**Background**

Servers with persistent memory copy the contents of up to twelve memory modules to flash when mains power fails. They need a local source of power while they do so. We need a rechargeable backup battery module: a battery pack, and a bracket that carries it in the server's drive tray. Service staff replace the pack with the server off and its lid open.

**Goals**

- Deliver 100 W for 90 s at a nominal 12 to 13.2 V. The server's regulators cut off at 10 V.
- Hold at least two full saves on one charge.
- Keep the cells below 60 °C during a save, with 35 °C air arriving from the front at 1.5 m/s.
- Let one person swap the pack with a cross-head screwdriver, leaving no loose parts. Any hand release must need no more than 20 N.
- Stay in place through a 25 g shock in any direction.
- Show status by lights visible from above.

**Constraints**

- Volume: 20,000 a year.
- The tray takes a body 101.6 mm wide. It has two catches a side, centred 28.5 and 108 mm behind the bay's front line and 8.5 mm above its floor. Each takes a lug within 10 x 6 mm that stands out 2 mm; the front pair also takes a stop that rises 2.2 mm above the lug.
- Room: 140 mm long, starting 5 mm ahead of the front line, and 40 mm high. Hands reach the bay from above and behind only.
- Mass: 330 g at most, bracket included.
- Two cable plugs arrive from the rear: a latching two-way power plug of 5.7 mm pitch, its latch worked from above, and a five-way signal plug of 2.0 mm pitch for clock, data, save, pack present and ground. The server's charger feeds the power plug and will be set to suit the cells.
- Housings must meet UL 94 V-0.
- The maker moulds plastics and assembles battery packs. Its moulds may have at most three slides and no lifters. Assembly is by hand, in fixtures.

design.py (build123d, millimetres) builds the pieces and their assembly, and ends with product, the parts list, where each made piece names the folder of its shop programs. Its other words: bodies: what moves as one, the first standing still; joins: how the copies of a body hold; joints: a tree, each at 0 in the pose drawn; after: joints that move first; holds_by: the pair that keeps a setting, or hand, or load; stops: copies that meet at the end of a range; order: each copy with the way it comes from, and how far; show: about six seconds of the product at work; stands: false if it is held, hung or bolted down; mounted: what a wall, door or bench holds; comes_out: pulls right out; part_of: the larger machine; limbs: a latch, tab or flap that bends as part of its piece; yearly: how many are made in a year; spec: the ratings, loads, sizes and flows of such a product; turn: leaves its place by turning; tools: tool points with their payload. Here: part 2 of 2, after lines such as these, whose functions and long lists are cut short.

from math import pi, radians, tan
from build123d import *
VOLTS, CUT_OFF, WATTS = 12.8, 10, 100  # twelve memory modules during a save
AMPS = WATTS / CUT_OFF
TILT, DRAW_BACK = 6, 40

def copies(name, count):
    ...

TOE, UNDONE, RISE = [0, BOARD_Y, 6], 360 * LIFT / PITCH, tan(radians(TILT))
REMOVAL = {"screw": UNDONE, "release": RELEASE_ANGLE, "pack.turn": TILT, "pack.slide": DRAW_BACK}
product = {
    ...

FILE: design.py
    "order": [
        {"group": "cells", "steps": [
            {"put": copies("Cell", 4)},
            {"put": ["Insulating ring-1", "Insulating ring-3"], "from": [1, 0, 0], "travel": 10},
            {"put": ["Insulating ring-2", "Insulating ring-4"], "from": [-1, 0, 0], "travel": 10},
            {"put": ["Link strap-1", "Link strap-3"], "from": [1, 0, 0], "travel": 10},
            {"put": ["Link strap-2", *copies("End strap", 2)], "from": [-1, 0, 0], "travel": 10},
            {"put": ["End shield-1"], "from": [-1, 0, 0], "travel": 10},
            {"put": ["End shield-2"], "from": [1, 0, 0], "travel": 10},
            {"put": ["Nose shield-1"], "from": [0, -1, 1], "travel": 15},
            {"put": ["Nose tape-1"], "from": [0, -1, 1], "travel": 15},
            {"put": ["Binding tape-1"], "from": [0, 0, 1], "travel": 10}]},
        {"group": "board", "steps": [
            {"put": ["Board-1"]},
            {"put": ["Power header-1", "Thermistor-1"], "from": [0, 0, 1], "travel": 15}]},
        {"group": "cover", "steps": [
            {"put": ["Cover-1"]},
            {"put": copies("Foam pad", 2), "from": [0, 0, -1], "travel": 20}]},
        {"group": "pack", "steps": [
            {"put": ["Cradle-1"]},
            {"put": ["@board"], "from": [0, 0, -1], "travel": 25},
            {"put": copies("Board screw", 2), "from": [0, 0, -1], "travel": 15},
            {"put": ["@cells"], "from": [0, 0, 1], "travel": 35},
            {"put": ["Base-1"], "from": [0, 0, -1], "travel": 15},
            {"put": copies("Case screw", 4), "from": [0, 0, -1], "travel": 15},
            {"put": ["@cover"], "from": [0, 0, 1], "travel": 25},
            {"put": copies("Light pipe", 2), "from": [0, 0, 1], "travel": 30},
            {"put": ["Label-1", "Collar-1"], "from": [0, 0, 1], "travel": 30},
            {"put": ["Captive screw-1"], "from": [0, 0, 1], "travel": 35},
            {"put": ["Clip-1"], "from": [0, 1, 0], "travel": 15}]},
        {"put": ["Bracket-1"]},
        {"put": ["Insert-1"], "from": [0, 0, 1], "travel": 15},
        {"put": ["@pack"], "turn": {"at": TOE, "axis": [1, 0, 0], "angle": TILT}, "path": [[0, 6, 6 * RISE], [0, 0, 30]]},
    ],

    "show": [
        *[{"light": lit, "seconds": 0.3} for lit in (True, False, True, False)],
        *[{"move": {joint: value}, "seconds": 0.6} for joint, value in REMOVAL.items()],
        *[{"move": {joint: 0}, "seconds": 0.5} for joint in reversed(REMOVAL)],
        {"light": True, "seconds": 0.8},
    ],
    "spec": {
        "volts": VOLTS, "watts": WATTS, "run_hours": 0.025, "grams": 280,  # one save of 90 s; a full charge holds about five
        "mates": [],
        # The rear is lifted by TILT before the pull
        "swap": {"pull": [0, 1, 0], "grip": "Cradle-1", "release": "release", "tools": True, "undo": ["Captive screw-1"]},
        # The 5 W last only through a save, and warm the cells by under 3 K; the air takes this heat away afterwards
        "air": {"in": [0, -1, 0], "watts": 5, "rise": 15, "inlet": 35, "m_s": 1.5},
        "amps": {name: AMPS for name in (*copies("Link strap", 3), *copies("End strap", 2))},
    },
}
